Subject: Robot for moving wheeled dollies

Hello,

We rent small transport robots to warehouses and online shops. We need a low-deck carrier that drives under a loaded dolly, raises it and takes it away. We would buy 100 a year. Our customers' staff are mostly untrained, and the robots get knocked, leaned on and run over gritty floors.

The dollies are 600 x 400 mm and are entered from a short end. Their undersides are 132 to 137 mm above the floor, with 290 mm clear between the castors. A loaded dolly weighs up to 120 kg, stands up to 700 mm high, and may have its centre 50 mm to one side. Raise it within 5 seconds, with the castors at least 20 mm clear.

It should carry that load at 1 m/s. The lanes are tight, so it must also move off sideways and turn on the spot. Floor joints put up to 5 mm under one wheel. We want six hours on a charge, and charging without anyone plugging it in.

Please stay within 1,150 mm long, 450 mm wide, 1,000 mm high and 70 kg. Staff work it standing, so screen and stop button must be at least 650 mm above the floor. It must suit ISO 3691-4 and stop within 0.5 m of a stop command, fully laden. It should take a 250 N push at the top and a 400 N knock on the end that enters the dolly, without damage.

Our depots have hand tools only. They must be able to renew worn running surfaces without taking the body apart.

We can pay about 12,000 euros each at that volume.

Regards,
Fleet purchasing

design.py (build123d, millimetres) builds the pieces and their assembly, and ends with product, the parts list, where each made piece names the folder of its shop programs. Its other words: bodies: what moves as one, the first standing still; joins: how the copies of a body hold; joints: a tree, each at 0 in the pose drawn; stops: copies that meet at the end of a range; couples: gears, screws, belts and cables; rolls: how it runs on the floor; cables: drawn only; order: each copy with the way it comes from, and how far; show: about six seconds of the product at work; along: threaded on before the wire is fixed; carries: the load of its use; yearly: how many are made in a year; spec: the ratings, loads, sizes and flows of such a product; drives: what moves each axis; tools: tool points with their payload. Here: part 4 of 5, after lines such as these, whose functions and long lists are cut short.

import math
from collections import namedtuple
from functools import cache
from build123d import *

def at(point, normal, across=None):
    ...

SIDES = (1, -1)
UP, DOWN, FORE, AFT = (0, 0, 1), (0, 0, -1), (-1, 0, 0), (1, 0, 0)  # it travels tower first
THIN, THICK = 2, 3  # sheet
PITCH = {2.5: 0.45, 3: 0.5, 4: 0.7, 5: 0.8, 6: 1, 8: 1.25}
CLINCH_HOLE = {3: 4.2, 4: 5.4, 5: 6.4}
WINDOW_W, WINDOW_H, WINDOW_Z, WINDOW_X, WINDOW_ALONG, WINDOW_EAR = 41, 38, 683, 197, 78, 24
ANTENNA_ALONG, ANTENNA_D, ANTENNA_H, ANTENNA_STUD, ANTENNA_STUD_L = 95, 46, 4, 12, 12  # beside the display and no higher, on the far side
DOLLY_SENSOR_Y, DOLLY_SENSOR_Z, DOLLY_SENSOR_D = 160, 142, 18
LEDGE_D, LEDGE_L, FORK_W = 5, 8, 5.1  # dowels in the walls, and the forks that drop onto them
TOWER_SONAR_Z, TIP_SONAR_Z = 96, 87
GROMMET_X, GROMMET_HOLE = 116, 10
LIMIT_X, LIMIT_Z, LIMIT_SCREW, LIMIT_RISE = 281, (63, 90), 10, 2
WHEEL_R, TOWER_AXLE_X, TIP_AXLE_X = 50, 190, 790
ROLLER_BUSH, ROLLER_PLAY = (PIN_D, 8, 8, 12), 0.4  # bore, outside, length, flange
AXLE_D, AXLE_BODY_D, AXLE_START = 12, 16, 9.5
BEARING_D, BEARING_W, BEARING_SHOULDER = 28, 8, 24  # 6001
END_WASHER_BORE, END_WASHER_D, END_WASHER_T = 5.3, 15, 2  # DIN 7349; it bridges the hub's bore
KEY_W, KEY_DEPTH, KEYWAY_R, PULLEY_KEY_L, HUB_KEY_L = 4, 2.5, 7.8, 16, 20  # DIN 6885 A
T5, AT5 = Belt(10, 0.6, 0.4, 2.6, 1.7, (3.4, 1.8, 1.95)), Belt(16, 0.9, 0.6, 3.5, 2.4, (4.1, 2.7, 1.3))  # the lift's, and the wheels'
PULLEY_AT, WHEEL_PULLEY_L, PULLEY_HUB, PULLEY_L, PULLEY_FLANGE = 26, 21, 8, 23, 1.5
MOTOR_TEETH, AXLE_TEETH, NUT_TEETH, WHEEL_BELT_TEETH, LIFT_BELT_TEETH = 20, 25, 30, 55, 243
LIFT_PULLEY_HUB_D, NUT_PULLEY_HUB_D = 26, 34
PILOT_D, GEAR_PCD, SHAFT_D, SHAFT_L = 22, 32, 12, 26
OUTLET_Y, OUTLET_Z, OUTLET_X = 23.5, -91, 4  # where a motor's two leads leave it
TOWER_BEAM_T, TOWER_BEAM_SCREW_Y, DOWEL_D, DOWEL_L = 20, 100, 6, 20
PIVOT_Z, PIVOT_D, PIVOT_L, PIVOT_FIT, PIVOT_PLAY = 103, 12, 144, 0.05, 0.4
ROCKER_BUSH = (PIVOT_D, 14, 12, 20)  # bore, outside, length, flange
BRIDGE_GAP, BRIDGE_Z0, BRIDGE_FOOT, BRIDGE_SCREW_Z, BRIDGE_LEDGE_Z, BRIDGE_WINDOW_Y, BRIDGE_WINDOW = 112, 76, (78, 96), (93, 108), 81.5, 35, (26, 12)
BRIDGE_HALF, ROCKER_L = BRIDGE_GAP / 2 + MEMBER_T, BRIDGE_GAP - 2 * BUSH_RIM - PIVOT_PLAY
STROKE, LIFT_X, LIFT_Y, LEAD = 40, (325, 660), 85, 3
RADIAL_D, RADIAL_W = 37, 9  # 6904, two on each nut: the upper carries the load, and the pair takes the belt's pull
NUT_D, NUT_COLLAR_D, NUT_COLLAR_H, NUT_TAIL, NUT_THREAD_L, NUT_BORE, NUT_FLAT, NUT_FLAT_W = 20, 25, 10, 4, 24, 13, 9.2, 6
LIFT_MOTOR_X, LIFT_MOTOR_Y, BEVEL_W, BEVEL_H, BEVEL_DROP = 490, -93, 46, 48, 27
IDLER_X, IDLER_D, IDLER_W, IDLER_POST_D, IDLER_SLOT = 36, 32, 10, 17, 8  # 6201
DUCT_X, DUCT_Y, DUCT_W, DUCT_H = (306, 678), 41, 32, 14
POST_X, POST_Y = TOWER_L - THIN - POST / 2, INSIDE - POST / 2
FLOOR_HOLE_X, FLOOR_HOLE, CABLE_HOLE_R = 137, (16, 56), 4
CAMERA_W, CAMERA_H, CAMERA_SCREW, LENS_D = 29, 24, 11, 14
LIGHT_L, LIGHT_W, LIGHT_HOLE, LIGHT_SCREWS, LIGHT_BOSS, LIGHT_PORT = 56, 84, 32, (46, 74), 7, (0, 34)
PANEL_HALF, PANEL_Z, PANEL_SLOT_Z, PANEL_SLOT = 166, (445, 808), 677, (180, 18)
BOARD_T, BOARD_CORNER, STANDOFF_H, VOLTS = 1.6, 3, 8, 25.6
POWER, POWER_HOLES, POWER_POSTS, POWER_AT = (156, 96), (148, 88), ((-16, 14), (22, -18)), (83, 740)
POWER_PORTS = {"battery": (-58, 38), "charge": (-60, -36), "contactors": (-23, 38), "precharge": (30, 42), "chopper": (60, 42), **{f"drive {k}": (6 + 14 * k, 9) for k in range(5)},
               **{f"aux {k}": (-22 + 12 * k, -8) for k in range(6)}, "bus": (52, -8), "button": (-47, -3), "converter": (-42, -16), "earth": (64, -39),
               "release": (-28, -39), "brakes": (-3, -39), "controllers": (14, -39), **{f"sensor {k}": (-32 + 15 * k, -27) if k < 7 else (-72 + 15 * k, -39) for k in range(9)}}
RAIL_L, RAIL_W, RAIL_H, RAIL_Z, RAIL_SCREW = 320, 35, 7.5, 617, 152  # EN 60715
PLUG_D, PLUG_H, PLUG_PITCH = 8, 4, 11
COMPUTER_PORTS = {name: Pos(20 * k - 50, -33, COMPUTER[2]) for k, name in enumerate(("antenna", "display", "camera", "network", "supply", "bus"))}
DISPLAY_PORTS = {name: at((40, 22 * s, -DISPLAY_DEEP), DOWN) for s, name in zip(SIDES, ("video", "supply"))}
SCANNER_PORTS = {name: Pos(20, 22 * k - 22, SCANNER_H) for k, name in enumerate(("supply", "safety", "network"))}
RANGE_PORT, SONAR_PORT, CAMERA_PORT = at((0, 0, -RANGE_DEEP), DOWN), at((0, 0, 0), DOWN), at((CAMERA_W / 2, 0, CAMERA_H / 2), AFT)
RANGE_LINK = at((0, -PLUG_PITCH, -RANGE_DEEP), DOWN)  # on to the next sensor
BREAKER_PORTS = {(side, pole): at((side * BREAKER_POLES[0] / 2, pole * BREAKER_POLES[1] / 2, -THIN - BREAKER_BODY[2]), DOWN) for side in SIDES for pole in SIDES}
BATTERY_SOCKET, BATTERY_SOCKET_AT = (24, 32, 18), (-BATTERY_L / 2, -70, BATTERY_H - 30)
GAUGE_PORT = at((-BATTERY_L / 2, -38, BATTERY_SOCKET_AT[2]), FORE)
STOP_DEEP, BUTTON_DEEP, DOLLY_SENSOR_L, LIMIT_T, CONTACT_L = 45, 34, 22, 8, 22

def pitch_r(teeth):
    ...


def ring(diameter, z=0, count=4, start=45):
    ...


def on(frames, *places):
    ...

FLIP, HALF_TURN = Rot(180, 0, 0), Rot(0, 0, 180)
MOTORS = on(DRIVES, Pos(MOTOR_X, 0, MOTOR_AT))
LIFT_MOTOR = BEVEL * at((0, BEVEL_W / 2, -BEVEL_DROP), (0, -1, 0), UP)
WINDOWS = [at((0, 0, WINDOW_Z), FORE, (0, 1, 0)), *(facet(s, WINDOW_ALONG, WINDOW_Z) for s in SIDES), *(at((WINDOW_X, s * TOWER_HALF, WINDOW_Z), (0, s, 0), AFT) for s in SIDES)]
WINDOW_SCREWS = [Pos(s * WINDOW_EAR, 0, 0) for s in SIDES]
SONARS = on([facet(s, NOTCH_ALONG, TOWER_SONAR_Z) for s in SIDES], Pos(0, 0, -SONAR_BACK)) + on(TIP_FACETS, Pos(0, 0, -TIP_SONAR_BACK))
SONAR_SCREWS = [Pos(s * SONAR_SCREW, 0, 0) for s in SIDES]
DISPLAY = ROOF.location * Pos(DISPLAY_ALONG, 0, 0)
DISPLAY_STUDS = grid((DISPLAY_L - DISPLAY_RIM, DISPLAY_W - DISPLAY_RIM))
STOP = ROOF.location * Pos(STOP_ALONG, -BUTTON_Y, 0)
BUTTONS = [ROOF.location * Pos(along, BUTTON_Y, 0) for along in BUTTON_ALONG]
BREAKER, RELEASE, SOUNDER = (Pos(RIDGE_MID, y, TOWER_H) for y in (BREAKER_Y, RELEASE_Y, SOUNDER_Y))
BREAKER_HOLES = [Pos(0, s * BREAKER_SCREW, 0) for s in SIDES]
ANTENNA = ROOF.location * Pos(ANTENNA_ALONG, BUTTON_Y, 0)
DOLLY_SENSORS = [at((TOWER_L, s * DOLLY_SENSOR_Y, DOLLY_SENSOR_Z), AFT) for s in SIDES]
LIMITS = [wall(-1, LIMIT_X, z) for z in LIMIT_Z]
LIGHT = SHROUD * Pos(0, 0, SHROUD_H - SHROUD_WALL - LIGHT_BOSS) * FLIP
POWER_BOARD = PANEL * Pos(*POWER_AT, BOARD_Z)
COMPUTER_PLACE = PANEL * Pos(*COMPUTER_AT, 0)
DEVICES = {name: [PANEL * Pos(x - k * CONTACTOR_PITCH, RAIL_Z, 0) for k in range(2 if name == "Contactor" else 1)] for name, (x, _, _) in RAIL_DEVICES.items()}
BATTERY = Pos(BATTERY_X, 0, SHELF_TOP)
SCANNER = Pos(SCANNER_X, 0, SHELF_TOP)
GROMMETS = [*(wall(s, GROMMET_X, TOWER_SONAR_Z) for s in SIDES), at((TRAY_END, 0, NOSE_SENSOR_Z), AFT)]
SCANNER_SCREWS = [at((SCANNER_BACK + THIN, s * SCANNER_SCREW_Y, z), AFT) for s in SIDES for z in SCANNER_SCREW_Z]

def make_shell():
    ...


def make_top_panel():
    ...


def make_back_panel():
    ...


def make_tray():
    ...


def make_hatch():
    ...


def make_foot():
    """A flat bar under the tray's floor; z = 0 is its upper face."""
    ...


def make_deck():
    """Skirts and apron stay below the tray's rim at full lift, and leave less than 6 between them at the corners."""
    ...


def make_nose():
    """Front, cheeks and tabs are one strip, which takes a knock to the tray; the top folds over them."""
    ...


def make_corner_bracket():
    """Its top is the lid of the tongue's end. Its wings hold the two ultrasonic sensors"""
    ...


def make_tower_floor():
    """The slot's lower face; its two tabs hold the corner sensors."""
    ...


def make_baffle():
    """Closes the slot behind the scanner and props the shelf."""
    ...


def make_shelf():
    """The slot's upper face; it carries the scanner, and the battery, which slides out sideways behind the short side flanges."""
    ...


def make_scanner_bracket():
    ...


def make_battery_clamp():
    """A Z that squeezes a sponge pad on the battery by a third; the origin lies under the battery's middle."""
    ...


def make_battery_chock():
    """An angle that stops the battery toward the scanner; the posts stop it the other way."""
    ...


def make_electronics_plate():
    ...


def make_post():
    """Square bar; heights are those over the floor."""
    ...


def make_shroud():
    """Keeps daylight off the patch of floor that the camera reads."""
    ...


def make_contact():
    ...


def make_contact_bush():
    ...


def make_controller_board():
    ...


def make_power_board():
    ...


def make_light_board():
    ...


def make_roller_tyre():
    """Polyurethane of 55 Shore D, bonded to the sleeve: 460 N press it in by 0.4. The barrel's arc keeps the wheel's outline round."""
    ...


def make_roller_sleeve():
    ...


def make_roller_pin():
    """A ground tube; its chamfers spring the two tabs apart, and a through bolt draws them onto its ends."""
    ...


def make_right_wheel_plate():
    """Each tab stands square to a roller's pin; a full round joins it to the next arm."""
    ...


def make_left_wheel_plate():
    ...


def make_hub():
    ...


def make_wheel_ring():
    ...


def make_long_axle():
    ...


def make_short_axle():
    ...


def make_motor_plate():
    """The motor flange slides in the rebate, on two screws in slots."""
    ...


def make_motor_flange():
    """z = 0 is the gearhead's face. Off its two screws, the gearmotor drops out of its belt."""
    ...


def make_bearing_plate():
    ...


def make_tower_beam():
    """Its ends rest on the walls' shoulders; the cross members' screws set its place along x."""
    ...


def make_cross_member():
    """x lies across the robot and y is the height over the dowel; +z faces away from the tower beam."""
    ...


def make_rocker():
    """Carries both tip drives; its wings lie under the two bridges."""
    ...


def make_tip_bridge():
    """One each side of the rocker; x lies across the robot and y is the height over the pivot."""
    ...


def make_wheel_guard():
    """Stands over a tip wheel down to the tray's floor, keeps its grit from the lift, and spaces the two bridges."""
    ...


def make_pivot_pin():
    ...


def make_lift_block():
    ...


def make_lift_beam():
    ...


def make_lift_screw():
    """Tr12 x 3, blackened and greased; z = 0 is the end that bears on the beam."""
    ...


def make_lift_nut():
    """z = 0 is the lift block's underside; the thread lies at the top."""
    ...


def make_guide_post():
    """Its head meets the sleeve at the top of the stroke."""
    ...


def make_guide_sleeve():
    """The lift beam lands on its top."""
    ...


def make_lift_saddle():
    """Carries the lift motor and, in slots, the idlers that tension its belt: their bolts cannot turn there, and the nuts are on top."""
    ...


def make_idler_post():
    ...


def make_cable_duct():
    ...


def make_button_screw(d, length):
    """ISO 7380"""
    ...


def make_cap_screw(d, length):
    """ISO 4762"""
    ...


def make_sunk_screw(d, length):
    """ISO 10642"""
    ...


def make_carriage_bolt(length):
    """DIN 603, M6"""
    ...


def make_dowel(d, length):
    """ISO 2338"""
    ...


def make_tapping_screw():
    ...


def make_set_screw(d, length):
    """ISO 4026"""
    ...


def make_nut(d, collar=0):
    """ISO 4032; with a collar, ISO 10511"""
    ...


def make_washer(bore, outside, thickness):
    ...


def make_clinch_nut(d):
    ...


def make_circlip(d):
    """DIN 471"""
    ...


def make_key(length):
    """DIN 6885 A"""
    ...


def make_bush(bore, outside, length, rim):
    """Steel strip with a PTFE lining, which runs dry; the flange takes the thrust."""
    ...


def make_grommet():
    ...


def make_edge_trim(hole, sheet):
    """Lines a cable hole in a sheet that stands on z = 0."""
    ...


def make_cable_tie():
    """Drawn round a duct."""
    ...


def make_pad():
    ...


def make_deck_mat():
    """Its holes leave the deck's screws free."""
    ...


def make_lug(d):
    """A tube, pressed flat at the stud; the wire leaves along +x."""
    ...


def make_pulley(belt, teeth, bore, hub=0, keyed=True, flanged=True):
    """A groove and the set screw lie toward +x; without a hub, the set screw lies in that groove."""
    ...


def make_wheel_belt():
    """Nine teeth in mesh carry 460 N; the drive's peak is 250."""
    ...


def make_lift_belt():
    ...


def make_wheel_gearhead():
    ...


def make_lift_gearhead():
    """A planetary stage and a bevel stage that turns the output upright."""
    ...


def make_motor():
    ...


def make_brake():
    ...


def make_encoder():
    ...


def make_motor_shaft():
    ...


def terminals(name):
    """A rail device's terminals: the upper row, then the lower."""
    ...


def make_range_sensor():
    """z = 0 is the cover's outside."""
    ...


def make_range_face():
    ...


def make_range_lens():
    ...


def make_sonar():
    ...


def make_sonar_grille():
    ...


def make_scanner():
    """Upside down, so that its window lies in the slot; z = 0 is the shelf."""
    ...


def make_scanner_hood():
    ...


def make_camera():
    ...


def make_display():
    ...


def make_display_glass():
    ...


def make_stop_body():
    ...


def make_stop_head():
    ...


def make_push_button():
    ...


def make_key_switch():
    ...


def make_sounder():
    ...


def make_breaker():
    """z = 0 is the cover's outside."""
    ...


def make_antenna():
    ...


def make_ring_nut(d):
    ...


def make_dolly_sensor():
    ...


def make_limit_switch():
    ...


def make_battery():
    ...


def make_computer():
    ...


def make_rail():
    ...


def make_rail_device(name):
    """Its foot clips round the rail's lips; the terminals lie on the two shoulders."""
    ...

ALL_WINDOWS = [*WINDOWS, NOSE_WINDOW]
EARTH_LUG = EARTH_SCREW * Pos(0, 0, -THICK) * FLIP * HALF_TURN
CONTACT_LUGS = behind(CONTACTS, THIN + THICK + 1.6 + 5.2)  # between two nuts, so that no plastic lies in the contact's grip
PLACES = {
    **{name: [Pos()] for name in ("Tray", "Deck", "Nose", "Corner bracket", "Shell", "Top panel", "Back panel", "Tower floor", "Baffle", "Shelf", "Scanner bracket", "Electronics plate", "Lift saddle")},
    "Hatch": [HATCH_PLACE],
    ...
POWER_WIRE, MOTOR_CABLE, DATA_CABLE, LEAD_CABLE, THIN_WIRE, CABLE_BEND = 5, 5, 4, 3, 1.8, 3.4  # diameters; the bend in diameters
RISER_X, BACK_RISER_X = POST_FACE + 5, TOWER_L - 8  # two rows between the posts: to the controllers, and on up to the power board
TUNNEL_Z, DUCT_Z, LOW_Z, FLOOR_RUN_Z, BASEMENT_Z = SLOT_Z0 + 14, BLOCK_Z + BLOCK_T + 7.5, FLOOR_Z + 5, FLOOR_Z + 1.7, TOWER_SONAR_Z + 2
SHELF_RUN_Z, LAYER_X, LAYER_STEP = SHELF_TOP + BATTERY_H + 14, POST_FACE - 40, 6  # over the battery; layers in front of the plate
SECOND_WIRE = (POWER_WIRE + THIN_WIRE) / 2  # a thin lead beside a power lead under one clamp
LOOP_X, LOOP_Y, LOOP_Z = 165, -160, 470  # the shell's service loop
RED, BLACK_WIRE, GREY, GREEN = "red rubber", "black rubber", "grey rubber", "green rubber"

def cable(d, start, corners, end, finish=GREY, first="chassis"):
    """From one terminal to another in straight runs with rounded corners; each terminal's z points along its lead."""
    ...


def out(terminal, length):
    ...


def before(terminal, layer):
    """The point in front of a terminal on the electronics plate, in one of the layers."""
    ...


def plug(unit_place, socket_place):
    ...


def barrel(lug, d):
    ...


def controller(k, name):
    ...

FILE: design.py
def power(name, pole=0, pitch=7.2):
    """A socket of the power board, or one of its two poles."""
    return POWER_BOARD * Pos(*POWER_PORTS[name], BOARD_T) * Pos(pole * pitch / 2, 0, 0)


def computer(name):
    return plug(COMPUTER_PLACE, COMPUTER_PORTS[name])


def terminal(name, row, k, copy=0):
    return plug(DEVICES[name][copy], terminals(name)[row][k])


def jumper(d, start, end, layer, finish=GREY):
    return cable(d, start, [before(start, layer), before(end, layer)], end, finish)


def to_plate(d, start, corners, end, layer, finish=GREY):
    return cable(d, start, [*corners, before(end, layer)], end, finish)


def from_ridge(d, start, end, layer, finish=GREY):
    """Down from the ridge, and forward over the plate's top edge."""
    x, y, z = start.position.X, start.position.Y, PANEL_Z[1] + 1
    return to_plate(d, start, [(x, y, z), (before(end, layer)[0], y, z)], end, layer, finish)


def to_controller(d, start, corners, y, z, end, rise, layer=0, first="chassis"):
    """Up the front riser from y, z, and over the battery."""
    top, drop = SHELF_RUN_Z + rise, before(end, layer)
    return cable(d, start, [*corners, (RISER_X, y, z), (RISER_X, y, top), (*drop[:2], top), drop], end, BLACK_WIRE if d == MOTOR_CABLE else GREY, first)


def up_the_back(d, start, corners, y, z, end, layer, finish=GREY):
    """Up the back riser from y, z, and through the slot in the plate."""
    return to_plate(d, start, [*corners, (BACK_RISER_X, y, z), (BACK_RISER_X, y, PANEL_SLOT_Z), (before(end, layer)[0], y, PANEL_SLOT_Z)], end, layer, finish)


def from_basement(corners, y):
    """From under the scanner up through the tower's floor and back under the shelf."""
    return [*corners, (FLOOR_HOLE_X, y, BASEMENT_Z), (FLOOR_HOLE_X, y, TUNNEL_Z)], y, TUNNEL_Z


def from_tip(corners, window, y):
    """Over the rocker, through a window in each bridge, and down into a duct."""
    return [*corners, (corners[-1][0], window, PIVOT_Z), (TIP_AXLE_X - BRIDGE_HALF - 6, window, PIVOT_Z), (DUCT_X[1] + 14, y, DUCT_Z)], y, DUCT_Z


def from_nose(corners, lane):
    """Down to the floor and along it: under the tip axle, which lifts out over it, and past the guide posts."""
    run = [(corners[-1][0], lane), (TIP_AXLE_X - 80, lane), (LIFT_X[1] + 10, lane - 22), (LIFT_X[0] + 40, lane - 22), (LIFT_X[0] - 20, lane - 54)]
    return [*corners, *((x, y, FLOOR_RUN_Z) for x, y in run)], lane - 54, FLOOR_RUN_Z


def drive_cables():
    """Motor and brake, then the encoder, for each of the five drives; the wheels' speed signals, and the lift's limit switches."""
    outlets = lambda motor: [motor * Pos(-s * OUTLET_X, OUTLET_Y, OUTLET_Z) for s in SIDES]
    left, tip_left, tip_right, right, lift = (outlets(motor) for motor in (MOTORS[1], MOTORS[3], MOTORS[2], MOTORS[0], LIFT_MOTOR))
    tip_left.reverse()
    over = lambda outlet, y, z: (outlet.position.X, y, z)
    ways = [[([out(left[0], 20)], 56, 104), ([out(left[1], 18)], 63, 112)],
            [from_tip([out(tip_left[0], 14)], BRIDGE_WINDOW_Y - 6, DUCT_Y + 2), from_tip([out(tip_left[1], 22), over(tip_left[1], -6, DUCT_Z + 2)], 4 - BRIDGE_WINDOW_Y, 10 - DUCT_Y)],
            [([out(tip_right[0], 22), over(tip_right[0], -25, DUCT_Z), over(tip_right[0], DUCT_Y - 8, DUCT_Z)], DUCT_Y - 8, DUCT_Z), ([out(tip_right[1], 20), (DUCT_X[1] + 8, -DUCT_Y - 4, DUCT_Z)], -DUCT_Y - 4, DUCT_Z)],
            [from_basement([out(right[0], 18)], -17), from_basement([out(right[1], 30)], -10)],
            [([out(outlet, lead), (LIFT_MOTOR_X - 90, y, LOW_Z)], y, LOW_Z) for outlet, lead, y in zip(lift, (28, 38), (-63, -69))]]
    cables = []
    for k, (ends, (power_way, data_way)) in enumerate(zip((left, tip_left, tip_right, right, lift), ways)):
        body = "rocker" if ends is tip_left or ends is tip_right else "chassis"
        cables += [to_controller(MOTOR_CABLE, ends[0], *power_way, controller(k, "motor"), 8, 1, body), to_controller(DATA_CABLE, ends[1], *data_way, controller(k, "encoder"), -6 if ends is right else 0, 0, body),
                   jumper(MOTOR_CABLE, power(f"drive {k}"), controller(k, "supply"), 19, BLACK_WIRE), jumper(DATA_CABLE, controller(k - 1, "bus out") if k else power("controllers"), controller(k, "bus in"), 0 if k else 12)]
    cables += [jumper(LEAD_CABLE, controller(k, "speed"), terminal("Safety controller", 1, 2 + k), layer) for k, layer in enumerate((10, 10, 10, 10))]
    for k, (switch, name, y) in enumerate(zip(on(LIMITS, Pos(0, 0, -THICK - LIMIT_T) * FLIP), ("low", "high"), (-75, -80))):
        cables.append(to_controller(LEAD_CABLE, switch, [(LIMIT_X, y, LIMIT_Z[k])], y, LIMIT_Z[k], controller(4, name), 15 + 5 * k, 3 - 3 * k))
    return cables


def supply_cables():
    socket_face = BATTERY * Pos(BATTERY_SOCKET_AT) * Pos(-BATTERY_SOCKET[0] / 2, 0, 0)
    lug, gauge, over = barrel(EARTH_LUG, 4), plug(BATTERY, GAUGE_PORT), PANEL_Z[0] - 4
    first, second = (lambda row, k, n=n: terminal("Contactor", row, k, n) for n in range(2))
    cables = []
    for pole, lane, layer, finish in ((1, -91, 2, RED), (-1, -85, 2, BLACK_WIRE)):
        start, contact = socket_face * at((0, -pole * PLUG_D, 0), FORE), barrel(CONTACT_LUGS[pole < 0], 6)
        inlet, outlet = (plug(BREAKER, BREAKER_PORTS[side, -pole]) for side in SIDES)
        cables += [cable(POWER_WIRE, start, [out(start, 22), (out(start, 22)[0], lane, over), (BACK_RISER_X, lane, over), (BACK_RISER_X, lane, POWER_AT[1]), out(inlet, 20)], inlet, finish),
                   from_ridge(POWER_WIRE, outlet, power("battery", pole), layer, finish), up_the_back(DATA_CABLE, contact, *from_basement([out(contact, 16)], 6 + 10 * pole), power("charge", -pole), 0, finish)]
    return cables + [cable(LEAD_CABLE, gauge, [out(gauge, 60), (out(gauge, 60)[0], *before(power("sensor 0"), 0)[1:])], power("sensor 0")),
                     jumper(POWER_WIRE, power("contactors", -1), first(0, 2), 8, RED), jumper(POWER_WIRE, first(1, 2), second(1, 3), 11, RED), jumper(POWER_WIRE, second(0, 3), power("contactors", 1), 12, RED),
                     jumper(THIN_WIRE, first(1, 2) * Pos(SECOND_WIRE, 0, 0), power("precharge"), 10, RED), jumper(MOTOR_CABLE, power("chopper"), terminal("Brake chopper", 0, 2), 8, BLACK_WIRE),
                     jumper(MOTOR_CABLE, power("converter"), terminal("Converter", 0, 0), 11, BLACK_WIRE),
                     jumper(THIN_WIRE, power("brakes", -1, 4), first(0, 3), 5, RED), jumper(THIN_WIRE, first(1, 3), second(1, 2), 12, RED), jumper(THIN_WIRE, second(0, 2), power("brakes", 1, 4), 4, RED),
                     up_the_back(LEAD_CABLE, lug, [out(lug, 24), (LIFT_X[0], -64, LOW_Z + 10)], -64, LOW_Z + 10, power("earth"), 0, GREEN)]


def sensor_cables():
    light, camera = on([LIGHT * Pos(*LIGHT_PORT, 0) * FLIP], *(Pos(s, 0, 0) for s in SIDES)), plug(PLACES["Floor camera"][0], CAMERA_PORT)
    ranges, sonars = [plug(window, RANGE_PORT) for window in ALL_WINDOWS], [plug(sonar, SONAR_PORT) for sonar in SONARS]
    cables = [*(up_the_back(THIN_WIRE, lead, *from_basement([out(lead, 30)], 2 - s), power("aux 1", s, 4), layer, finish) for lead, s, layer, finish in zip(light, SIDES, (2, 2), (BLACK_WIRE, RED))),
              up_the_back(DATA_CABLE, camera, *from_basement([out(camera, 16)], 9), computer("camera"), 4),
              up_the_back(LEAD_CABLE, ranges[5], *from_nose([out(ranges[5], 70)], 0), power("sensor 8"), 1)]
    for side, sonar, tip_sonar, dolly, ports, layers in zip(SIDES, sonars, sonars[2:], on(DOLLY_SENSORS, Pos(0, 0, -DOLLY_SENSOR_L) * FLIP), ((1, 3, 7), (2, 4, 6)), ((1, 6, 13), (0, 0, 1))):
        through_wall = [(GROMMET_X, sonar.position.Y - side * (GROMMET_X - sonar.position.X), TOWER_SONAR_Z), out(GROMMETS[side < 0], -20)]
        ways = [(sonar, *from_basement(through_wall, 23 * side)), (tip_sonar, *from_nose([out(tip_sonar, 10.5), (out(ranges[5], 70)[0], 30 * side, TIP_SONAR_Z)], 4 * side)),
                (dolly, [out(dolly, 16), (out(dolly, 16)[0], 38 * side, DOLLY_SENSOR_Z)], 38 * side, DOLLY_SENSOR_Z)]
        cables += [up_the_back(LEAD_CABLE, *route, power(f"sensor {port}"), layer) for route, port, layer in zip(ways, ports, layers)]
    chain = (4, 2, 0, 1, 3)
    for a, b in zip(chain, chain[1:]):
        link = plug(WINDOWS[a], RANGE_LINK)
        cables.append(cable(LEAD_CABLE, link, [out(link, 14), out(ranges[b], 14)], ranges[b]))
    port = power("sensor 5")
    down, up = LOOP_X, before(port, 13)[0]
    loop = [out(ranges[4], 14), (down, LOOP_Y, WINDOW_Z - 30), (down, LOOP_Y, LOOP_Z), (up, LOOP_Y, LOOP_Z), (up, LOOP_Y, RAIL_Z), (up, port.position.Y, port.position.Z)]
    return cables + [cable(LEAD_CABLE, ranges[4], loop, port)]


def control_cables():
    stop, reset, start, key, sounder = ([place * Pos(0, 4 * s, -deep) * FLIP for s in SIDES] for place, deep in zip((STOP, *BUTTONS, RELEASE, SOUNDER), (STOP_DEEP, *4 * [BUTTON_DEEP])))
    video, display = (plug(DISPLAY, port) for port in DISPLAY_PORTS.values())
    scanner, guard, scans = (plug(SCANNER, port) for port in SCANNER_PORTS.values())
    antenna = ANTENNA * Pos(0, 0, -ANTENNA_STUD_L) * FLIP
    safety, switch = (lambda row, k: terminal("Safety controller", row, k)), (lambda row, k: terminal("Network switch", row, k))
    rising = lambda d, port, end: cable(d, port, [out(port, 180), (port.position.X, *before(end, 0)[1:])], end)
    return [jumper(LEAD_CABLE, power("bus"), computer("bus"), 18), jumper(DATA_CABLE, power("aux 0"), computer("supply"), 10), jumper(LEAD_CABLE, power("aux 2"), switch(0, 1), 7),
            jumper(LEAD_CABLE, power("aux 3"), safety(0, 7), 10), jumper(DATA_CABLE, computer("network"), switch(0, 0), 7), jumper(LEAD_CABLE, safety(1, 0), switch(1, 0), 18),
            jumper(LEAD_CABLE, safety(0, 6), terminal("Contactor", 0, 0, 1), 11), jumper(LEAD_CABLE, safety(0, 5), terminal("Contactor", 0, 0), 13),
            to_plate(LEAD_CABLE, display, [out(display, 14)], power("aux 4"), 0), to_plate(DATA_CABLE, video, [out(video, 18)], computer("display"), 4),
            to_plate(LEAD_CABLE, antenna, [out(antenna, 14)], computer("antenna"), 4),
            *(to_plate(LEAD_CABLE, lead, [out(lead, 14), (before(lead, layer)[0], -POST_Y + 4 * s, POWER_AT[1] + 36)], safety(0, k), layer) for lead, s, k, layer in zip(stop, SIDES, (3, 4), (14, 11))),  # one pair of cores for each contact
            *(to_plate(THIN_WIRE, lead, [out(lead, 10)], safety(0, 0) * Pos(-s, 0, 0), 9) for lead, s in zip(reset, SIDES)),
            *(to_plate(THIN_WIRE, lead, [out(lead, 10), (before(lead, 3)[0], 2 * s, PANEL_Z[1] - 8 + 2 * s)], power("button", s, 4), 0) for lead, s in zip(start, SIDES)),
            from_ridge(LEAD_CABLE, key[1], power("release"), 4), from_ridge(LEAD_CABLE, key[0], safety(0, 2), 10),
            *(from_ridge(THIN_WIRE, lead, safety(0, 1) * Pos(s, 0, 0), 9) for lead, s in zip(sounder, SIDES)),
            rising(DATA_CABLE, scanner, power("aux 5")), rising(DATA_CABLE, guard, safety(1, 1)), rising(DATA_CABLE, scans, switch(1, 1))]


CABLES = supply_cables() + drive_cables() + sensor_cables() + control_cables()


# ---------------------------------------------------------------- The product
def thread(d, start, end, male=False, pitch=None):
    return {"male": male, "d": d, "pitch": pitch or PITCH[d], "from": list(start), "to": list(end)}


def set_thread(r0, r1, length):
    return thread(4, (r0, 0, length / 2), (r1, 0, length / 2))


def taps(places, d, depth, male=False):
    return [thread(d, p.position, (p * Pos(0, 0, -depth)).position, male) for p in places]


def made(folder, material, finish, *threads):
    return {"folder": folder, "material": material, "finish": finish, **({"threads": list(threads)} if threads else {})}


def unit(name, material, finish, grams, *threads, **more):
    return {"bought": name, "material": material, "finish": finish, "grams": grams, **({"threads": list(threads)} if threads else {}), **more}


STEEL, SHEET_ALU, ALU, BRONZE, ACETAL, TURNING_STEEL = "mild steel S235", "aluminium 5052-H32", "aluminium 6061-T6", "phosphor bronze", "acetal (POM)", "free-cutting steel 11SMnPb30"
STRONG_STEEL, TURNING_STAINLESS, SHAFT_STEEL, AXLE_STEEL, BRASS = "structural steel S355", "stainless steel 303", "steel C45", "alloy steel 42CrMo4", "brass C360"
WHITE, BLACK = "white paint", "black paint"
WHEEL_GEARMOTOR = "planetary gear motor 42 mm, brushed, 24 V 70 W 3.3 A, 21:1, 240 rpm, 2.1 N m, keyed 12 mm shaft on ball bearings, 360 N radial, with 0.15 N m spring brake and encoder"
LIFT_GEARMOTOR = "right-angle planetary gear motor 42 mm, brushed, 24 V 70 W 3.3 A, 18:1, 300 rpm, 1.6 N m, keyed 12 mm shaft, with 0.15 N m spring brake and encoder"
NUT_BEARING = "sealed ball bearing 6904-2RS, 20 x 37 x 9"
RANGE_SENSOR = "time-of-flight range sensor, 5 V 0.5 W, CAN in and out"
SONAR = "ultrasonic sensor 43 mm, 5 V 0.3 W, CAN"
LASER_SCANNER = "safety laser scanner, 270 degrees, 24 V 8 W"
TOUCH_DISPLAY = "touch display 8 inch for panel mounting, 24 V 6 W"
STOP_BUTTON = "emergency stop button 22 mm, twist release, 2 NC"
PAYLOAD_KG, DOLLY_X = 120, 575

if __name__ == "__main__":
    assembly = Compound(children=[
        *[place * make_shell() for place in PLACES["Shell"]],  # Shell
        *[place * make_top_panel() for place in PLACES["Top panel"]],  # Top panel
        *[place * make_back_panel() for place in PLACES["Back panel"]],  # Back panel
        *[place * make_tray() for place in PLACES["Tray"]],  # Tray
        *[place * make_hatch() for place in PLACES["Hatch"]],  # Hatch
        *[place * make_foot() for place in PLACES["Foot"]],  # Foot
        *[place * make_deck() for place in PLACES["Deck"]],  # Deck
        *[place * make_nose() for place in PLACES["Nose"]],  # Nose
        *[place * make_corner_bracket() for place in PLACES["Corner bracket"]],  # Corner bracket
        *[place * make_tower_floor() for place in PLACES["Tower floor"]],  # Tower floor
        *[place * make_baffle() for place in PLACES["Baffle"]],  # Baffle
        *[place * make_shelf() for place in PLACES["Shelf"]],  # Shelf
        *[place * make_scanner_bracket() for place in PLACES["Scanner bracket"]],  # Scanner bracket
        *[place * make_battery_clamp() for place in PLACES["Battery clamp"]],  # Battery clamp
        *[place * make_battery_chock() for place in PLACES["Battery chock"]],  # Battery chock
        *[place * make_electronics_plate() for place in PLACES["Electronics plate"]],  # Electronics plate
        *[place * make_post() for place in PLACES["Post"]],  # Post
        *[place * make_shroud() for place in PLACES["Shroud"]],  # Shroud
        *[place * make_contact() for place in PLACES["Contact"]],  # Contact
        *[place * make_contact_bush() for place in PLACES["Contact bush"]],  # Contact bush
        *[place * make_controller_board() for place in PLACES["Controller board"]],  # Controller board
        *[place * make_power_board() for place in PLACES["Power board"]],  # Power board
        *[place * make_light_board() for place in PLACES["Light board"]],  # Light board
        *[place * make_roller_tyre() for place in PLACES["Roller tyre"]],  # Roller tyre
        *[place * make_roller_sleeve() for place in PLACES["Roller sleeve"]],  # Roller sleeve
        *[place * make_roller_pin() for place in PLACES["Roller pin"]],  # Roller pin
        *[place * make_right_wheel_plate() for place in PLACES["Right wheel plate"]],  # Right wheel plate
        *[place * make_left_wheel_plate() for place in PLACES["Left wheel plate"]],  # Left wheel plate
        *[place * make_hub() for place in PLACES["Hub"]],  # Hub
        *[place * make_wheel_ring() for place in PLACES["Wheel ring"]],  # Wheel ring
        *[place * make_long_axle() for place in PLACES["Long axle"]],  # Long axle
        *[place * make_short_axle() for place in PLACES["Short axle"]],  # Short axle
        *[place * make_motor_plate() for place in PLACES["Motor plate"]],  # Motor plate
        *[place * make_motor_flange() for place in PLACES["Motor flange"]],  # Motor flange
        *[place * make_bearing_plate() for place in PLACES["Bearing plate"]],  # Bearing plate
        *[place * make_tower_beam() for place in PLACES["Tower beam"]],  # Tower beam
        *[place * make_rocker() for place in PLACES["Rocker"]],  # Rocker
        *[place * make_tip_bridge() for place in PLACES["Tip bridge"]],  # Tip bridge
        *[place * make_wheel_guard() for place in PLACES["Wheel guard"]],  # Wheel guard
        *[place * make_cross_member() for place in PLACES["Cross member"]],  # Cross member
        *[place * make_lift_block() for place in PLACES["Lift block"]],  # Lift block
        *[place * make_lift_beam() for place in PLACES["Lift beam"]],  # Lift beam
        *[place * make_pivot_pin() for place in PLACES["Pivot pin"]],  # Pivot pin
        *[place * make_lift_screw() for place in PLACES["Lift screw"]],  # Lift screw
        *[place * make_lift_nut() for place in PLACES["Lift nut"]],  # Lift nut
        *[place * make_guide_post() for place in PLACES["Guide post"]],  # Guide post
        *[place * make_guide_sleeve() for place in PLACES["Guide sleeve"]],  # Guide sleeve
        *[place * make_lift_saddle() for place in PLACES["Lift saddle"]],  # Lift saddle
        *[place * make_idler_post() for place in PLACES["Idler post"]],  # Idler post
        *[place * make_cable_duct() for place in PLACES["Cable duct"]],  # Cable duct
        *[place * make_wheel_gearhead() for place in PLACES["Wheel gearhead"]],  # Wheel gearhead
        *[place * make_motor() for place in PLACES["Wheel motor"]],  # Wheel motor
        *[place * make_brake() for place in PLACES["Wheel brake"]],  # Wheel brake
        *[place * make_encoder() for place in PLACES["Wheel encoder"]],  # Wheel encoder
        *[place * make_motor_shaft() for place in PLACES["Wheel motor shaft"]],  # Wheel motor shaft
        *[place * make_lift_gearhead() for place in PLACES["Lift gearhead"]],  # Lift gearhead
        *[place * make_motor() for place in PLACES["Lift motor"]],  # Lift motor
        *[place * make_brake() for place in PLACES["Lift brake"]],  # Lift brake
        *[place * make_encoder() for place in PLACES["Lift encoder"]],  # Lift encoder
        *[place * make_motor_shaft() for place in PLACES["Lift motor shaft"]],  # Lift motor shaft
        *[place * make_pulley(AT5, MOTOR_TEETH, SHAFT_D, flanged=False) for place in PLACES["Motor pulley"]],  # Motor pulley
        *[place * make_pulley(AT5, AXLE_TEETH, AXLE_D) for place in PLACES["Axle pulley"]],  # Axle pulley
        *[place * make_pulley(T5, MOTOR_TEETH, SHAFT_D, LIFT_PULLEY_HUB_D, flanged=False) for place in PLACES["Lift pulley"]],  # Lift pulley
        *[place * make_pulley(T5, NUT_TEETH, NUT_D, NUT_PULLEY_HUB_D, keyed=False) for place in PLACES["Nut pulley"]],  # Nut pulley
        *[place * make_wheel_belt() for place in PLACES["Wheel belt"]],  # Wheel belt
        *[place * make_lift_belt() for place in PLACES["Lift belt"]],  # Lift belt
        *[place * make_washer(AXLE_D, 17.1, BEARING_W) for place in PLACES["Wheel bearing inner ring"]],  # Wheel bearing inner ring
        *[place * make_washer(17.7, BEARING_D, BEARING_W) for place in PLACES["Wheel bearing outer ring"]],  # Wheel bearing outer ring
        *[place * make_washer(NUT_D, 25.6, RADIAL_W) for place in PLACES["Nut bearing inner ring"]],  # Nut bearing inner ring
        *[place * make_washer(26.2, RADIAL_D, RADIAL_W) for place in PLACES["Nut bearing outer ring"]],  # Nut bearing outer ring
        *[place * make_washer(AXLE_D, 18.4, IDLER_W) for place in PLACES["Idler inner ring"]],  # Idler inner ring
        *[place * make_washer(19, IDLER_D, IDLER_W) for place in PLACES["Idler outer ring"]],  # Idler outer ring
        *[place * make_bush(*ROCKER_BUSH) for place in PLACES["Rocker bush"]],  # Rocker bush
        *[place * make_bush(*ROLLER_BUSH) for place in PLACES["Roller bush"]],  # Roller bush
        *[place * make_grommet() for place in PLACES["Grommet"]],  # Grommet
        *[place * make_edge_trim(FLOOR_HOLE, THICK) for place in PLACES["Floor trim"]],  # Floor trim
        *[place * make_edge_trim(PANEL_SLOT, THIN) for place in PLACES["Plate trim"]],  # Plate trim
        *[place * make_cable_tie() for place in PLACES["Cable tie"]],  # Cable tie
        *[place * make_pad() for place in PLACES["Battery pad"]],  # Battery pad
        *[place * make_deck_mat() for place in PLACES["Deck mat"]],  # Deck mat
        *[place * make_key(HUB_KEY_L) for place in PLACES["Hub key"]],  # Hub key
        *[place * make_key(PULLEY_KEY_L) for place in PLACES["Pulley key"]],  # Pulley key
        *[place * make_key(PULLEY_KEY_L) for place in PLACES["Motor key"]],  # Motor key
        *[place * make_dowel(LEDGE_D, LEDGE_L) for place in PLACES["Ledge dowel"]],  # Ledge dowel
        *[place * make_dowel(DOWEL_D, DOWEL_L) for place in PLACES["Tower beam dowel"]],  # Tower beam dowel
        *[place * make_circlip(AXLE_D) for place in PLACES["Axle clip"]],  # Axle clip
        *[place * make_circlip(PIVOT_D) for place in PLACES["Pivot clip"]],  # Pivot clip
        *[place * make_circlip(NUT_D) for place in PLACES["Nut clip"]],  # Nut clip
        *[place * make_washer(END_WASHER_BORE, END_WASHER_D, END_WASHER_T) for place in PLACES["End washer"]],  # End washer
        *[place * make_washer(6.4, 18, 1.6) for place in PLACES["Idler washer"]],  # Idler washer
        *[place * make_range_sensor() for place in PLACES["Range sensor"]],  # Range sensor
        *[place * make_range_face() for place in PLACES["Range sensor face"]],  # Range sensor face
        *[place * make_range_lens() for place in PLACES["Range sensor lens"]],  # Range sensor lens
        *[place * make_sonar() for place in PLACES["Sonar"]],  # Sonar
        *[place * make_sonar_grille() for place in PLACES["Sonar grille"]],  # Sonar grille
        *[place * make_scanner() for place in PLACES["Scanner"]],  # Scanner
        *[place * make_scanner_hood() for place in PLACES["Scanner hood"]],  # Scanner hood
        *[place * make_camera() for place in PLACES["Floor camera"]],  # Floor camera
        *[place * make_dolly_sensor() for place in PLACES["Dolly sensor"]],  # Dolly sensor
        *[place * make_ring_nut(DOLLY_SENSOR_D) for place in PLACES["Dolly sensor nut"]],  # Dolly sensor nut
        *[place * make_limit_switch() for place in PLACES["Limit switch"]],  # Limit switch
        *[place * make_display() for place in PLACES["Display"]],  # Display
        *[place * make_display_glass() for place in PLACES["Display glass"]],  # Display glass
        *[place * make_stop_body() for place in PLACES["Stop button"]],  # Stop button
        *[place * make_stop_head() for place in PLACES["Stop button head"]],  # Stop button head
        *[place * make_push_button() for place in PLACES["Reset button"]],  # Reset button
        *[place * make_push_button() for place in PLACES["Power button"]],  # Power button
        *[place * make_key_switch() for place in PLACES["Release switch"]],  # Release switch
        *[place * make_sounder() for place in PLACES["Sounder"]],  # Sounder
        *[place * make_ring_nut(22) for place in PLACES["Button nut"]],  # Button nut
        *[place * make_antenna() for place in PLACES["Antenna"]],  # Antenna
        *[place * make_ring_nut(ANTENNA_STUD) for place in PLACES["Antenna nut"]],  # Antenna nut
        *[place * make_battery() for place in PLACES["Battery"]],  # Battery
        *[place * make_computer() for place in PLACES["Computer"]],  # Computer
        *[place * make_rail() for place in PLACES["Rail"]],  # Rail
        *[place * make_breaker() for place in PLACES["Breaker"]],  # Breaker
        *[place * make_rail_device("Brake chopper") for place in PLACES["Brake chopper"]],  # Brake chopper
        *[place * make_rail_device("Converter") for place in PLACES["Converter"]],  # Converter
        *[place * make_rail_device("Contactor") for place in PLACES["Contactor"]],  # Contactor
        *[place * make_rail_device("Safety controller") for place in PLACES["Safety controller"]],  # Safety controller
        *[place * make_rail_device("Network switch") for place in PLACES["Network switch"]],  # Network switch
        *[place * make_lug(4) for place in PLACES["Earth lug"]],  # Earth lug
        *[place * make_lug(6) for place in PLACES["Contact lug"]],  # Contact lug
        *[place * make_button_screw(4, 8) for place in PLACES["Plate screw"]],  # Plate screw
        *[place * make_cap_screw(3, 60) for place in PLACES["Roller screw"]],  # Roller screw
        *[place * make_button_screw(5, 8) for place in PLACES["End screw"]],  # End screw
        *[place * make_sunk_screw(4, 12) for place in PLACES["Motor screw"]],  # Motor screw
        *[place * make_button_screw(5, 12) for place in PLACES["Flange screw"]],  # Flange screw
        *[place * make_button_screw(4, 10) for place in PLACES["Lift motor screw"]],  # Lift motor screw
        *[place * make_button_screw(5, 12) for place in PLACES["Member screw"]],  # Member screw
        *[place * make_button_screw(5, 12) for place in PLACES["Bridge screw"]],  # Bridge screw
        *[place * make_button_screw(4, 16) for place in PLACES["Guard screw"]],  # Guard screw
        *[place * make_button_screw(5, 12) for place in PLACES["Block screw"]],  # Block screw
        *[place * make_button_screw(4, 12) for place in PLACES["Guide screw"]],  # Guide screw
        *[place * make_button_screw(4, 8) for place in PLACES["Hatch screw"]],  # Hatch screw
        *[place * make_button_screw(4, 8) for place in PLACES["Duct screw"]],  # Duct screw
        *[place * make_button_screw(3, 10) for place in PLACES["Limit screw"]],  # Limit screw
        *[place * make_button_screw(4, 10) for place in PLACES["Earth screw"]],  # Earth screw
        *[place * make_button_screw(4, 10) for place in PLACES["Nose screw"]],  # Nose screw
        *[place * make_button_screw(2.5, 8) for place in PLACES["Range sensor screw"]],  # Range sensor screw
        *[place * make_button_screw(3, 8) for place in PLACES["Sonar screw"]],  # Sonar screw
        *[place * make_button_screw(4, 8) for place in PLACES["Shroud screw"]],  # Shroud screw
        *[place * make_button_screw(3, 6) for place in PLACES["Camera screw"]],  # Camera screw
        *[place * make_button_screw(5, 12) for place in PLACES["Floor screw"]],  # Floor screw
        *[place * make_button_screw(4, 8) for place in PLACES["Baffle screw"]],  # Baffle screw
        *[place * make_button_screw(5, 35) for place in PLACES["Shelf bolt"]],  # Shelf bolt
        *[place * make_button_screw(5, 12) for place in PLACES["Back screw"]],  # Back screw
        *[place * make_button_screw(5, 12) for place in PLACES["Electronics screw"]],  # Electronics screw
        *[place * make_button_screw(4, 8) for place in PLACES["Shell screw"]],  # Shell screw
        *[place * make_button_screw(5, 8) for place in PLACES["Scanner screw"]],  # Scanner screw
        *[place * make_button_screw(4, 6) for place in PLACES["Scanner foot screw"]],  # Scanner foot screw
        *[place * make_button_screw(5, 8) for place in PLACES["Clamp screw"]],  # Clamp screw
        *[place * make_button_screw(4, 6) for place in PLACES["Chock screw"]],  # Chock screw
        *[place * make_button_screw(3, 6) for place in PLACES["Board screw"]],  # Board screw
        *[place * make_button_screw(4, 8) for place in PLACES["Equipment screw"]],  # Equipment screw
        *[place * make_button_screw(3, 6) for place in PLACES["Breaker screw"]],  # Breaker screw
        *[place * make_cap_screw(5, 16) for place in PLACES["Cheek screw"]],  # Cheek screw
        *[place * make_carriage_bolt(40) for place in PLACES["Idler bolt"]],  # Idler bolt
        *[place * make_cap_screw(8, 40) for place in PLACES["Post bolt"]],  # Post bolt
        *[place * make_sunk_screw(5, 12) for place in PLACES["Beam screw"]],  # Beam screw
        *[place * make_sunk_screw(6, 25) for place in PLACES["Tower beam screw"]],  # Tower beam screw
        *[place * make_sunk_screw(4, 12) for place in PLACES["Deck screw"]],  # Deck screw
        *[place * make_sunk_screw(4, 16) for place in PLACES["Foot screw"]],  # Foot screw
        *[place * make_sunk_screw(4, 8) for place in PLACES["Saddle screw"]],  # Saddle screw
        *[place * make_tapping_screw() for place in PLACES["Light screw"]],  # Light screw
        *[place * make_set_screw(4, 6) for place in PLACES["Axle set screw"]],  # Axle set screw
        *[place * make_set_screw(4, 6) for place in PLACES["Motor set screw"]],  # Motor set screw
        *[place * make_set_screw(4, 6) for place in PLACES["Nut set screw"]],  # Nut set screw
        *[place * make_nut(6, 1.8) for place in PLACES["Idler nut"]],  # Idler nut
        *[place * make_nut(6, 1.8) for place in PLACES["Lug nut"]],  # Lug nut
        *[place * make_nut(8, 2.4) for place in PLACES["Post nut"]],  # Post nut
        *[place * make_nut(6) for place in PLACES["Contact nut"]],  # Contact nut
        *[place * make_nut(4, 1.8) for place in PLACES["Earth nut"]],  # Earth nut
        *[place * make_nut(3, 1.6) for place in PLACES["Display nut"]],  # Display nut
        *[place * make_nut(3, 1.6) for place in PLACES["Roller nut"]],  # Roller nut
        *[place * make_washer(6.4, 12, 1.6) for place in PLACES["Contact washer"]],  # Contact washer
        *[place * make_clinch_nut(4) for place in PLACES["Tray nut"]],  # Tray nut
        *[place * make_clinch_nut(4) for place in PLACES["Floor nut"]],  # Floor nut
        *[place * make_clinch_nut(4) for place in PLACES["Saddle nut"]],  # Saddle nut
        *[place * make_clinch_nut(4) for place in PLACES["Nose nut"]],  # Nose nut
        *[place * make_clinch_nut(4) for place in PLACES["Guard nut"]],  # Guard nut
        *[place * make_clinch_nut(4) for place in PLACES["Back panel nut"]],  # Back panel nut
        *[place * make_clinch_nut(4) for place in PLACES["Top panel nut"]],  # Top panel nut
        *[place * make_clinch_nut(4) for place in PLACES["Shelf nut"]],  # Shelf nut
        *[place * make_clinch_nut(4) for place in PLACES["Equipment nut"]],  # Equipment nut
        *[place * make_clinch_nut(5) for place in PLACES["Large shelf nut"]],  # Large shelf nut
        *[place * make_washer(3, CLINCH_HOLE[3], STANDOFF_H) for place in PLACES["Standoff"]],  # Standoff
    ])

product = {
    "name": "Low-deck dolly carrier with Mecanum wheels",
    "yearly": 100,
    "pieces": {
        "Shell": made("shell", SHEET_ALU, WHITE),
        "Top panel": made("top_panel", SHEET_ALU, WHITE),
        "Back panel": made("back_panel", SHEET_ALU, WHITE),
        "Tray": made("tray", STRONG_STEEL, BLACK),
        "Hatch": made("hatch", STEEL, BLACK),
        "Foot": made("foot", ALU, "aluminium"),
        "Deck": made("deck", STEEL, BLACK),
        "Nose": made("nose", STRONG_STEEL, BLACK),
        "Corner bracket": made("corner_bracket", STEEL, BLACK),
        "Tower floor": made("tower_floor", STEEL, BLACK),
        "Baffle": made("baffle", STEEL, BLACK),
        "Shelf": made("shelf", STEEL, BLACK),
        "Scanner bracket": made("scanner_bracket", STEEL, BLACK),
        "Battery clamp": made("battery_clamp", STEEL, BLACK),
        "Battery chock": made("battery_chock", STEEL, BLACK),
        "Electronics plate": made("electronics_plate", SHEET_ALU, "aluminium"),
        "Post": made("post", ALU, "aluminium"),
        "Shroud": made("shroud", "PA12", "black plastic"),
        "Contact": made("contact", BRASS, "nickel"),
        "Contact bush": made("contact_bush", ACETAL, "white plastic"),
        "Controller board": made("controller_board", "FR4", "green"),
        "Power board": made("power_board", "FR4", "green"),
        "Light board": made("light_board", "FR4", "white"),
        "Roller tyre": made("roller_tyre", "TPU", "grey rubber"),

        "Roller sleeve": made("roller_sleeve", TURNING_STEEL, "blackened steel"),
        "Roller pin": made("roller_pin", TURNING_STAINLESS, "steel"),
        "Right wheel plate": made("right_wheel_plate", STRONG_STEEL, "zinc steel"),
        "Left wheel plate": made("left_wheel_plate", STRONG_STEEL, "zinc steel"),
        "Hub": made("hub", ALU, "aluminium"),
        "Wheel ring": made("wheel_ring", TURNING_STEEL, "blackened steel"),
        "Long axle": made("long_axle", AXLE_STEEL, "blackened steel"),
        "Short axle": made("short_axle", AXLE_STEEL, "blackened steel"),
        "Motor plate": made("motor_plate", ALU, "aluminium"),
        "Motor flange": made("motor_flange", STEEL, "zinc steel"),
        "Bearing plate": made("bearing_plate", ALU, "aluminium"),
        "Tower beam": made("tower_beam", ALU, "aluminium"),
        "Rocker": made("rocker", ALU, "aluminium"),
        "Tip bridge": made("tip_bridge", ALU, "aluminium"),
        "Wheel guard": made("wheel_guard", STEEL, BLACK),
        "Cross member": made("cross_member", ALU, "aluminium"),
        "Lift block": made("lift_block", ALU, "aluminium"),
        "Lift beam": made("lift_beam", ALU, "aluminium"),
        "Pivot pin": made("pivot_pin", SHAFT_STEEL, "ground steel"),
        "Lift screw": made("lift_screw", SHAFT_STEEL, "blackened steel"),
        "Lift nut": made("lift_nut", BRONZE, "bronze"),
        "Guide post": made("guide_post", TURNING_STAINLESS, "steel"),
        "Guide sleeve": made("guide_sleeve", ACETAL, "white plastic"),
        "Lift saddle": made("lift_saddle", STEEL, BLACK),
        "Idler post": made("idler_post", TURNING_STEEL, "blackened steel"),
        "Cable duct": made("cable_duct", SHEET_ALU, "aluminium"),
        "Wheel gearhead": unit(WHEEL_GEARMOTOR, "steel", "steel", 340, *taps(ring(GEAR_PCD), 4, 8)),
        "Wheel motor": unit(WHEEL_GEARMOTOR, "steel", "black steel", 400),
        "Wheel brake": unit(WHEEL_GEARMOTOR, "steel", "zinc steel", 90),
        "Wheel encoder": unit(WHEEL_GEARMOTOR, "PA6", "black plastic", 20),
        "Wheel motor shaft": unit(WHEEL_GEARMOTOR, "steel", "steel", 32),
        "Lift gearhead": unit(LIFT_GEARMOTOR, "steel", "steel", 720, *taps(ring(GEAR_PCD), 4, 8)),
        "Lift motor": unit(LIFT_GEARMOTOR, "steel", "black steel", 400),
        "Lift brake": unit(LIFT_GEARMOTOR, "steel", "zinc steel", 90),
        "Lift encoder": unit(LIFT_GEARMOTOR, "PA6", "black plastic", 20),
        "Lift motor shaft": unit(LIFT_GEARMOTOR, "steel", "steel", 32),
        "Motor pulley": unit("AT5 pulley without hub or flanges, 20 teeth, for a 16 mm belt, bored 12, keyway, tapped M4", "aluminium 6061", "aluminium", 31, set_thread(KEYWAY_R, pitch_r(MOTOR_TEETH) - 2, WHEEL_PULLEY_L)),
        "Axle pulley": unit("flanged AT5 pulley without hub, 25 teeth, for a 16 mm belt, bored 12, keyway, tapped M4", "aluminium 6061", "aluminium", 57, set_thread(KEYWAY_R, pitch_r(AXLE_TEETH) - 2, WHEEL_PULLEY_L)),
        "Lift pulley": unit("T5 pulley without flanges, 20 teeth, for a 10 mm belt, bored 12, keyway, tapped M4", "aluminium 6061", "aluminium", 31, set_thread(KEYWAY_R, LIFT_PULLEY_HUB_D / 2, PULLEY_HUB)),
        "Nut pulley": unit("flanged T5 pulley, 30 teeth, for a 10 mm belt, bored 20, tapped M4", "aluminium 6061", "aluminium", 68, set_thread(NUT_D / 2, NUT_PULLEY_HUB_D / 2, PULLEY_HUB)),
        "Wheel belt": unit("timing belt AT5, 16 wide, endless, 275 long, 55 teeth", "rubber", "black rubber", 15, flexible=True),
        "Lift belt": unit("timing belt T5, 10 wide, endless, 1215 long, 243 teeth", "rubber", "black rubber", 29, flexible=True),
        "Wheel bearing inner ring": {"bought": "BEARING 6001"},
        "Wheel bearing outer ring": {"bought": "BEARING 6001"},
        "Nut bearing inner ring": unit(NUT_BEARING, "bearing steel 100Cr6", "ground steel", 12),
        "Nut bearing outer ring": unit(NUT_BEARING, "bearing steel 100Cr6", "ground steel", 25),
        "Idler inner ring": {"bought": "BEARING 6201"},
        "Idler outer ring": {"bought": "BEARING 6201"},
        "Rocker bush": unit("flanged composite bush 12 x 14 x 12, flange 20", "steel", "bronze", 5),
        "Roller bush": unit("flanged composite bush 6 x 8 x 8, flange 12", "mild steel strip with sintered bronze and PTFE lining", "tin-plated steel", 1.8),
        "Grommet": unit("push-in rubber grommet 6.4 x 10 for 3 mm sheet", "rubber EPDM", "black rubber", 1),
        "Floor trim": unit("rubber grommet strip for 3 mm sheet", "rubber EPDM", "black rubber", 2),
        "Plate trim": unit("rubber grommet strip for 2 mm sheet", "rubber EPDM", "black rubber", 4),
        "Cable tie": unit("cable tie 3.6 x 140, nylon, 180 N", "PA6", "black plastic", 0.7, flexible=True),
        "Battery pad": unit("self-adhesive EPDM sponge strip 16 x 10, 46 long", "foam", "black rubber", 1.2),
        "Deck mat": unit("self-adhesive EPDM rubber mat 2 mm, cut to 606 x 242 with eight 10 mm holes", "rubber EPDM", "black rubber", 350),
        "Hub key": unit("parallel key DIN6885 A 4 x 4 x 20, steel C45", "steel C45", "bright steel", 2.4),
        "Pulley key": unit("parallel key DIN6885 A 4 x 4 x 16, steel C45", "steel C45", "bright steel", 1.9),
        "Motor key": unit("parallel key DIN6885 A 4 x 4 x 16, steel C45", "steel C45", "bright steel", 1.9),
        "Ledge dowel": {"bought": "ISO2338 5x8"},
        "Tower beam dowel": {"bought": "ISO2338 6x20"},
        "Axle clip": unit("shaft circlip DIN 471 12 x 1", "spring steel", "black steel", 0.5, flexible=True),
        "Pivot clip": unit("shaft circlip DIN 471 12 x 1", "spring steel", "black steel", 0.5, flexible=True),
        "Nut clip": unit("shaft circlip DIN 471 20 x 1.2", "spring steel", "black steel", 1.3, flexible=True),
        "End washer": unit("heavy washer DIN 7349 M5, 15 x 2", "steel", "zinc steel", 2.4),
        "Idler washer": unit("large washer ISO7093 M6, 18 x 1.6", "steel", "zinc steel", 2.8),
        "Range sensor": unit(RANGE_SENSOR, "ABS", "black plastic", 30, *taps(on(WINDOW_SCREWS, Pos(0, 0, -THIN)), 2.5, 6)),
        "Range sensor face": unit(RANGE_SENSOR, "aluminium", "aluminium", 2),
        "Range sensor lens": unit(RANGE_SENSOR, "PC", "black plastic", 2),
        "Sonar": unit(SONAR, "stainless steel 304", "steel", 22, *taps(on(SONAR_SCREWS, FLIP), 3, 7)),
        "Sonar grille": unit(SONAR, "stainless steel 304", "dark grey paint", 3),
        "Scanner": unit(LASER_SCANNER, "aluminium A380", "black paint", 1050, *taps([SCANNER.inverse() * p * Pos(0, 0, -THIN) for p in SCANNER_SCREWS], 5, 8)),
        "Scanner hood": unit(LASER_SCANNER, "PC", "black plastic", 150),
        "Floor camera": unit("global-shutter USB camera with lens, 5 V 2 W", "aluminium", "black paint", 60, *taps([Pos(s * CAMERA_SCREW, 0, 0) * FLIP for s in SIDES], 3, 5)),
        "Dolly sensor": unit("diffuse optical sensor M18 with flange, 5 V 0.2 W, CAN", "PBT", "black plastic", 20, thread(DOLLY_SENSOR_D, (0, 0, 0), (0, 0, -DOLLY_SENSOR_L), True, 1)),
        "Dolly sensor nut": unit("panel nut M18 x 1", "brass", "nickel", 8, thread(DOLLY_SENSOR_D, (0, 0, 0), (0, 0, 4), pitch=1)),
        "Limit switch": unit("flat inductive proximity switch, 5 mm range, 5 to 30 V", "PBT", "yellow plastic", 12, *taps([Pos(s * LIMIT_SCREW, 0, -THICK) for s in SIDES], 3, 8)),
        "Display": unit(TOUCH_DISPLAY, "aluminium", "aluminium", 560, *taps(DISPLAY_STUDS, 3, 8, True)),
        "Display glass": unit(TOUCH_DISPLAY, "glass", "black glass", 70),
        "Stop button": unit(STOP_BUTTON, "PA6", "yellow plastic", 36, thread(22, (0, 0, 0), (0, 0, -13), True, 1.5)),
        "Stop button head": unit(STOP_BUTTON, "PA6", "red plastic", 14),
        "Reset button": unit("flush push button 22 mm, 1 NO, 24 V 2 A", "stainless steel 304", "steel", 28, thread(22, (0, 0, 0), (0, 0, -13), True, 1.5)),
        "Power button": unit("flush latching push button 22 mm, 1 NO, 36 V 10 A", "stainless steel 304", "steel", 28, thread(22, (0, 0, 0), (0, 0, -13), True, 1.5)),
        "Release switch": unit("flush key switch 22 mm, 1 NO and 1 NC, 36 V 5 A", "stainless steel 304", "steel", 45, thread(22, (0, 0, 0), (0, 0, -13), True, 1.5)),
        "Sounder": unit("flashing sounder 22 mm, 24 V 0.5 W, 85 dB", "PC", "black plastic", 20, thread(22, (0, 0, 0), (0, 0, -13), True, 1.5)),
        "Button nut": unit("panel nut M22 x 1.5", "PA6", "grey plastic", 3, thread(22, (0, 0, 0), (0, 0, 4), pitch=1.5)),
        "Antenna": unit("flat patch antenna 2.4 and 5 GHz for metal panels, stud M12, with coaxial lead", "ASA", "white plastic", 25, thread(ANTENNA_STUD, (0, 0, 0), (0, 0, -ANTENNA_STUD_L), True, 1)),
        "Antenna nut": unit("panel nut M12 x 1", "brass", "nickel", 5, thread(ANTENNA_STUD, (0, 0, 0), (0, 0, 4), pitch=1)),
        "Battery": unit("LiFePO4 battery pack 25.6 V 30 Ah, 60 A, with protection circuit, thermistor and charge gauge on CAN", "ABS", "blue plastic", 7200),
        "Computer": unit("fanless computer 24 V 25 W with CAN, wireless and inertial sensor", "aluminium", "dark grey paint", 750),
        "Rail": unit("top-hat rail EN 60715 35 x 7.5, 320 long", "steel", "zinc steel", 105),
        "Breaker": unit("circuit breaker with flush rocker, 2 poles, 32 A DC, for panel mounting", "PA6", "black plastic", 200, *taps(on(BREAKER_HOLES, Pos(0, 0, -THIN)), 3, 6)),
        "Brake chopper": unit("brake chopper with resistor, 31 V, 400 W for 1 s, for top-hat rail", "aluminium", "aluminium", 230),
        "Converter": unit("DC/DC converter, 17 to 33 V in, 24 V 5 A out, for top-hat rail", "aluminium", "aluminium", 420),
        "Contactor": unit("contactor, 3 poles, 32 A DC, 24 V coil with suppressor, mirror contact, for top-hat rail", "PA6", "grey plastic", 300),
        "Safety controller": unit("safety controller 24 V 6 W, PL d, with speed monitor for four encoders, for top-hat rail", "PA6", "yellow plastic", 480),
        "Network switch": unit("Ethernet switch, 5 ports, 24 V 3 W, for top-hat rail", "PA6", "dark grey plastic", 180),
        "Earth lug": unit("crimp lug M4 for 0.5 to 1 mm2", "copper", "tin", 1.2),
        "Contact lug": unit("bare ring terminal 6 mm2, M6", "copper", "tin", 2.1),
        "Plate screw": {"bought": "ISO7380 M4x8"},
        "Roller screw": {"bought": "ISO4762 M3x60"},
        "End screw": {"bought": "ISO7380 M5x8"},
        "Motor screw": {"bought": "ISO10642 M4x12"},
        "Flange screw": {"bought": "ISO7380 M5x12"},
        "Lift motor screw": {"bought": "ISO7380 M4x10"},
        "Member screw": {"bought": "ISO7380 M5x12", "finish": "blackened steel"},
        "Bridge screw": {"bought": "ISO7380 M5x12", "finish": "blackened steel"},
        "Guard screw": {"bought": "ISO7380 M4x16"},
        "Block screw": {"bought": "ISO7380 M5x12", "finish": "blackened steel"},
        "Guide screw": {"bought": "ISO7380 M4x12"},
        "Hatch screw": {"bought": "ISO7380 M4x8", "finish": "blackened steel"},
        "Duct screw": {"bought": "ISO7380 M4x8"},
        "Limit screw": {"bought": "ISO7380 M3x10", "finish": "blackened steel"},
        "Earth screw": {"bought": "ISO7380 M4x10"},
        "Nose screw": {"bought": "ISO7380 M4x10"},
        "Range sensor screw": {"bought": "ISO7380 M2.5x8", "finish": "blackened steel"},
        "Sonar screw": {"bought": "ISO7380 M3x8"},
        "Shroud screw": {"bought": "ISO7380 M4x8"},
        "Camera screw": {"bought": "ISO7380 M3x6"},
        "Floor screw": {"bought": "ISO7380 M5x12", "finish": "blackened steel"},
        "Baffle screw": {"bought": "ISO7380 M4x8", "finish": "blackened steel"},
        "Shelf bolt": {"bought": "ISO7380 M5x35"},
        "Back screw": {"bought": "ISO7380 M5x12"},
        "Electronics screw": {"bought": "ISO7380 M5x12"},
        "Shell screw": {"bought": "ISO7380 M4x8"},
        "Scanner screw": {"bought": "ISO7380 M5x8"},
        "Scanner foot screw": {"bought": "ISO7380 M4x6", "finish": "blackened steel"},
        "Clamp screw": {"bought": "ISO7380 M5x8", "finish": "blackened steel"},
        "Chock screw": {"bought": "ISO7380 M4x6", "finish": "blackened steel"},
        "Board screw": {"bought": "ISO7380 M3x6"},
        "Equipment screw": {"bought": "ISO7380 M4x8"},
        "Breaker screw": {"bought": "ISO7380 M3x6"},
        "Cheek screw": {"bought": "ISO4762 M5x16"},
        "Idler bolt": unit("carriage bolt M6 x 40, DIN 603, class 4.6, zinc plated", "zinc steel", "zinc steel", 10.4, thread(6, (0, 0, -40), (0, 0, -22), True)),
        "Post bolt": {"bought": "ISO4762 M8x40", "finish": "blackened steel"},
        "Beam screw": {"bought": "ISO10642 M5x12"},
        "Tower beam screw": {"bought": "ISO10642 M6x25"},
        "Deck screw": {"bought": "ISO10642 M4x12", "finish": "blackened steel"},
        "Foot screw": {"bought": "ISO10642 M4x16", "finish": "blackened steel"},
        "Saddle screw": {"bought": "ISO10642 M4x8", "finish": "blackened steel"},
        "Light screw": {"bought": "TAPPING 2.9x9.5"},
        "Axle set screw": {"bought": "ISO4026 M4x6"},
        "Motor set screw": {"bought": "ISO4026 M4x6"},
        "Nut set screw": {"bought": "ISO4026 M4x6"},
        "Idler nut": {"bought": "ISO10511 M6"},
        "Lug nut": {"bought": "ISO10511 M6"},
        "Post nut": {"bought": "ISO10511 M8"},
        "Contact nut": {"bought": "ISO4032 M6"},
        "Earth nut": {"bought": "ISO10511 M4"},
        "Display nut": {"bought": "ISO10511 M3"},
        "Roller nut": {"bought": "ISO10511 M3"},
        "Contact washer": {"bought": "NYLON M6"},
        "Tray nut": {"bought": "CLINCH M4"},
        "Floor nut": {"bought": "CLINCH M4"},
        "Saddle nut": {"bought": "CLINCH M4"},
        "Nose nut": {"bought": "CLINCH M4"},
        "Guard nut": {"bought": "CLINCH M4"},
        "Back panel nut": {"bought": "CLINCH M4"},
        "Top panel nut": {"bought": "CLINCH M4"},
        "Shelf nut": {"bought": "CLINCH M4"},
        "Equipment nut": {"bought": "CLINCH M4"},
        "Large shelf nut": {"bought": "CLINCH M5"},
        "Standoff": {"bought": "STANDOFF M3x8"},
    },
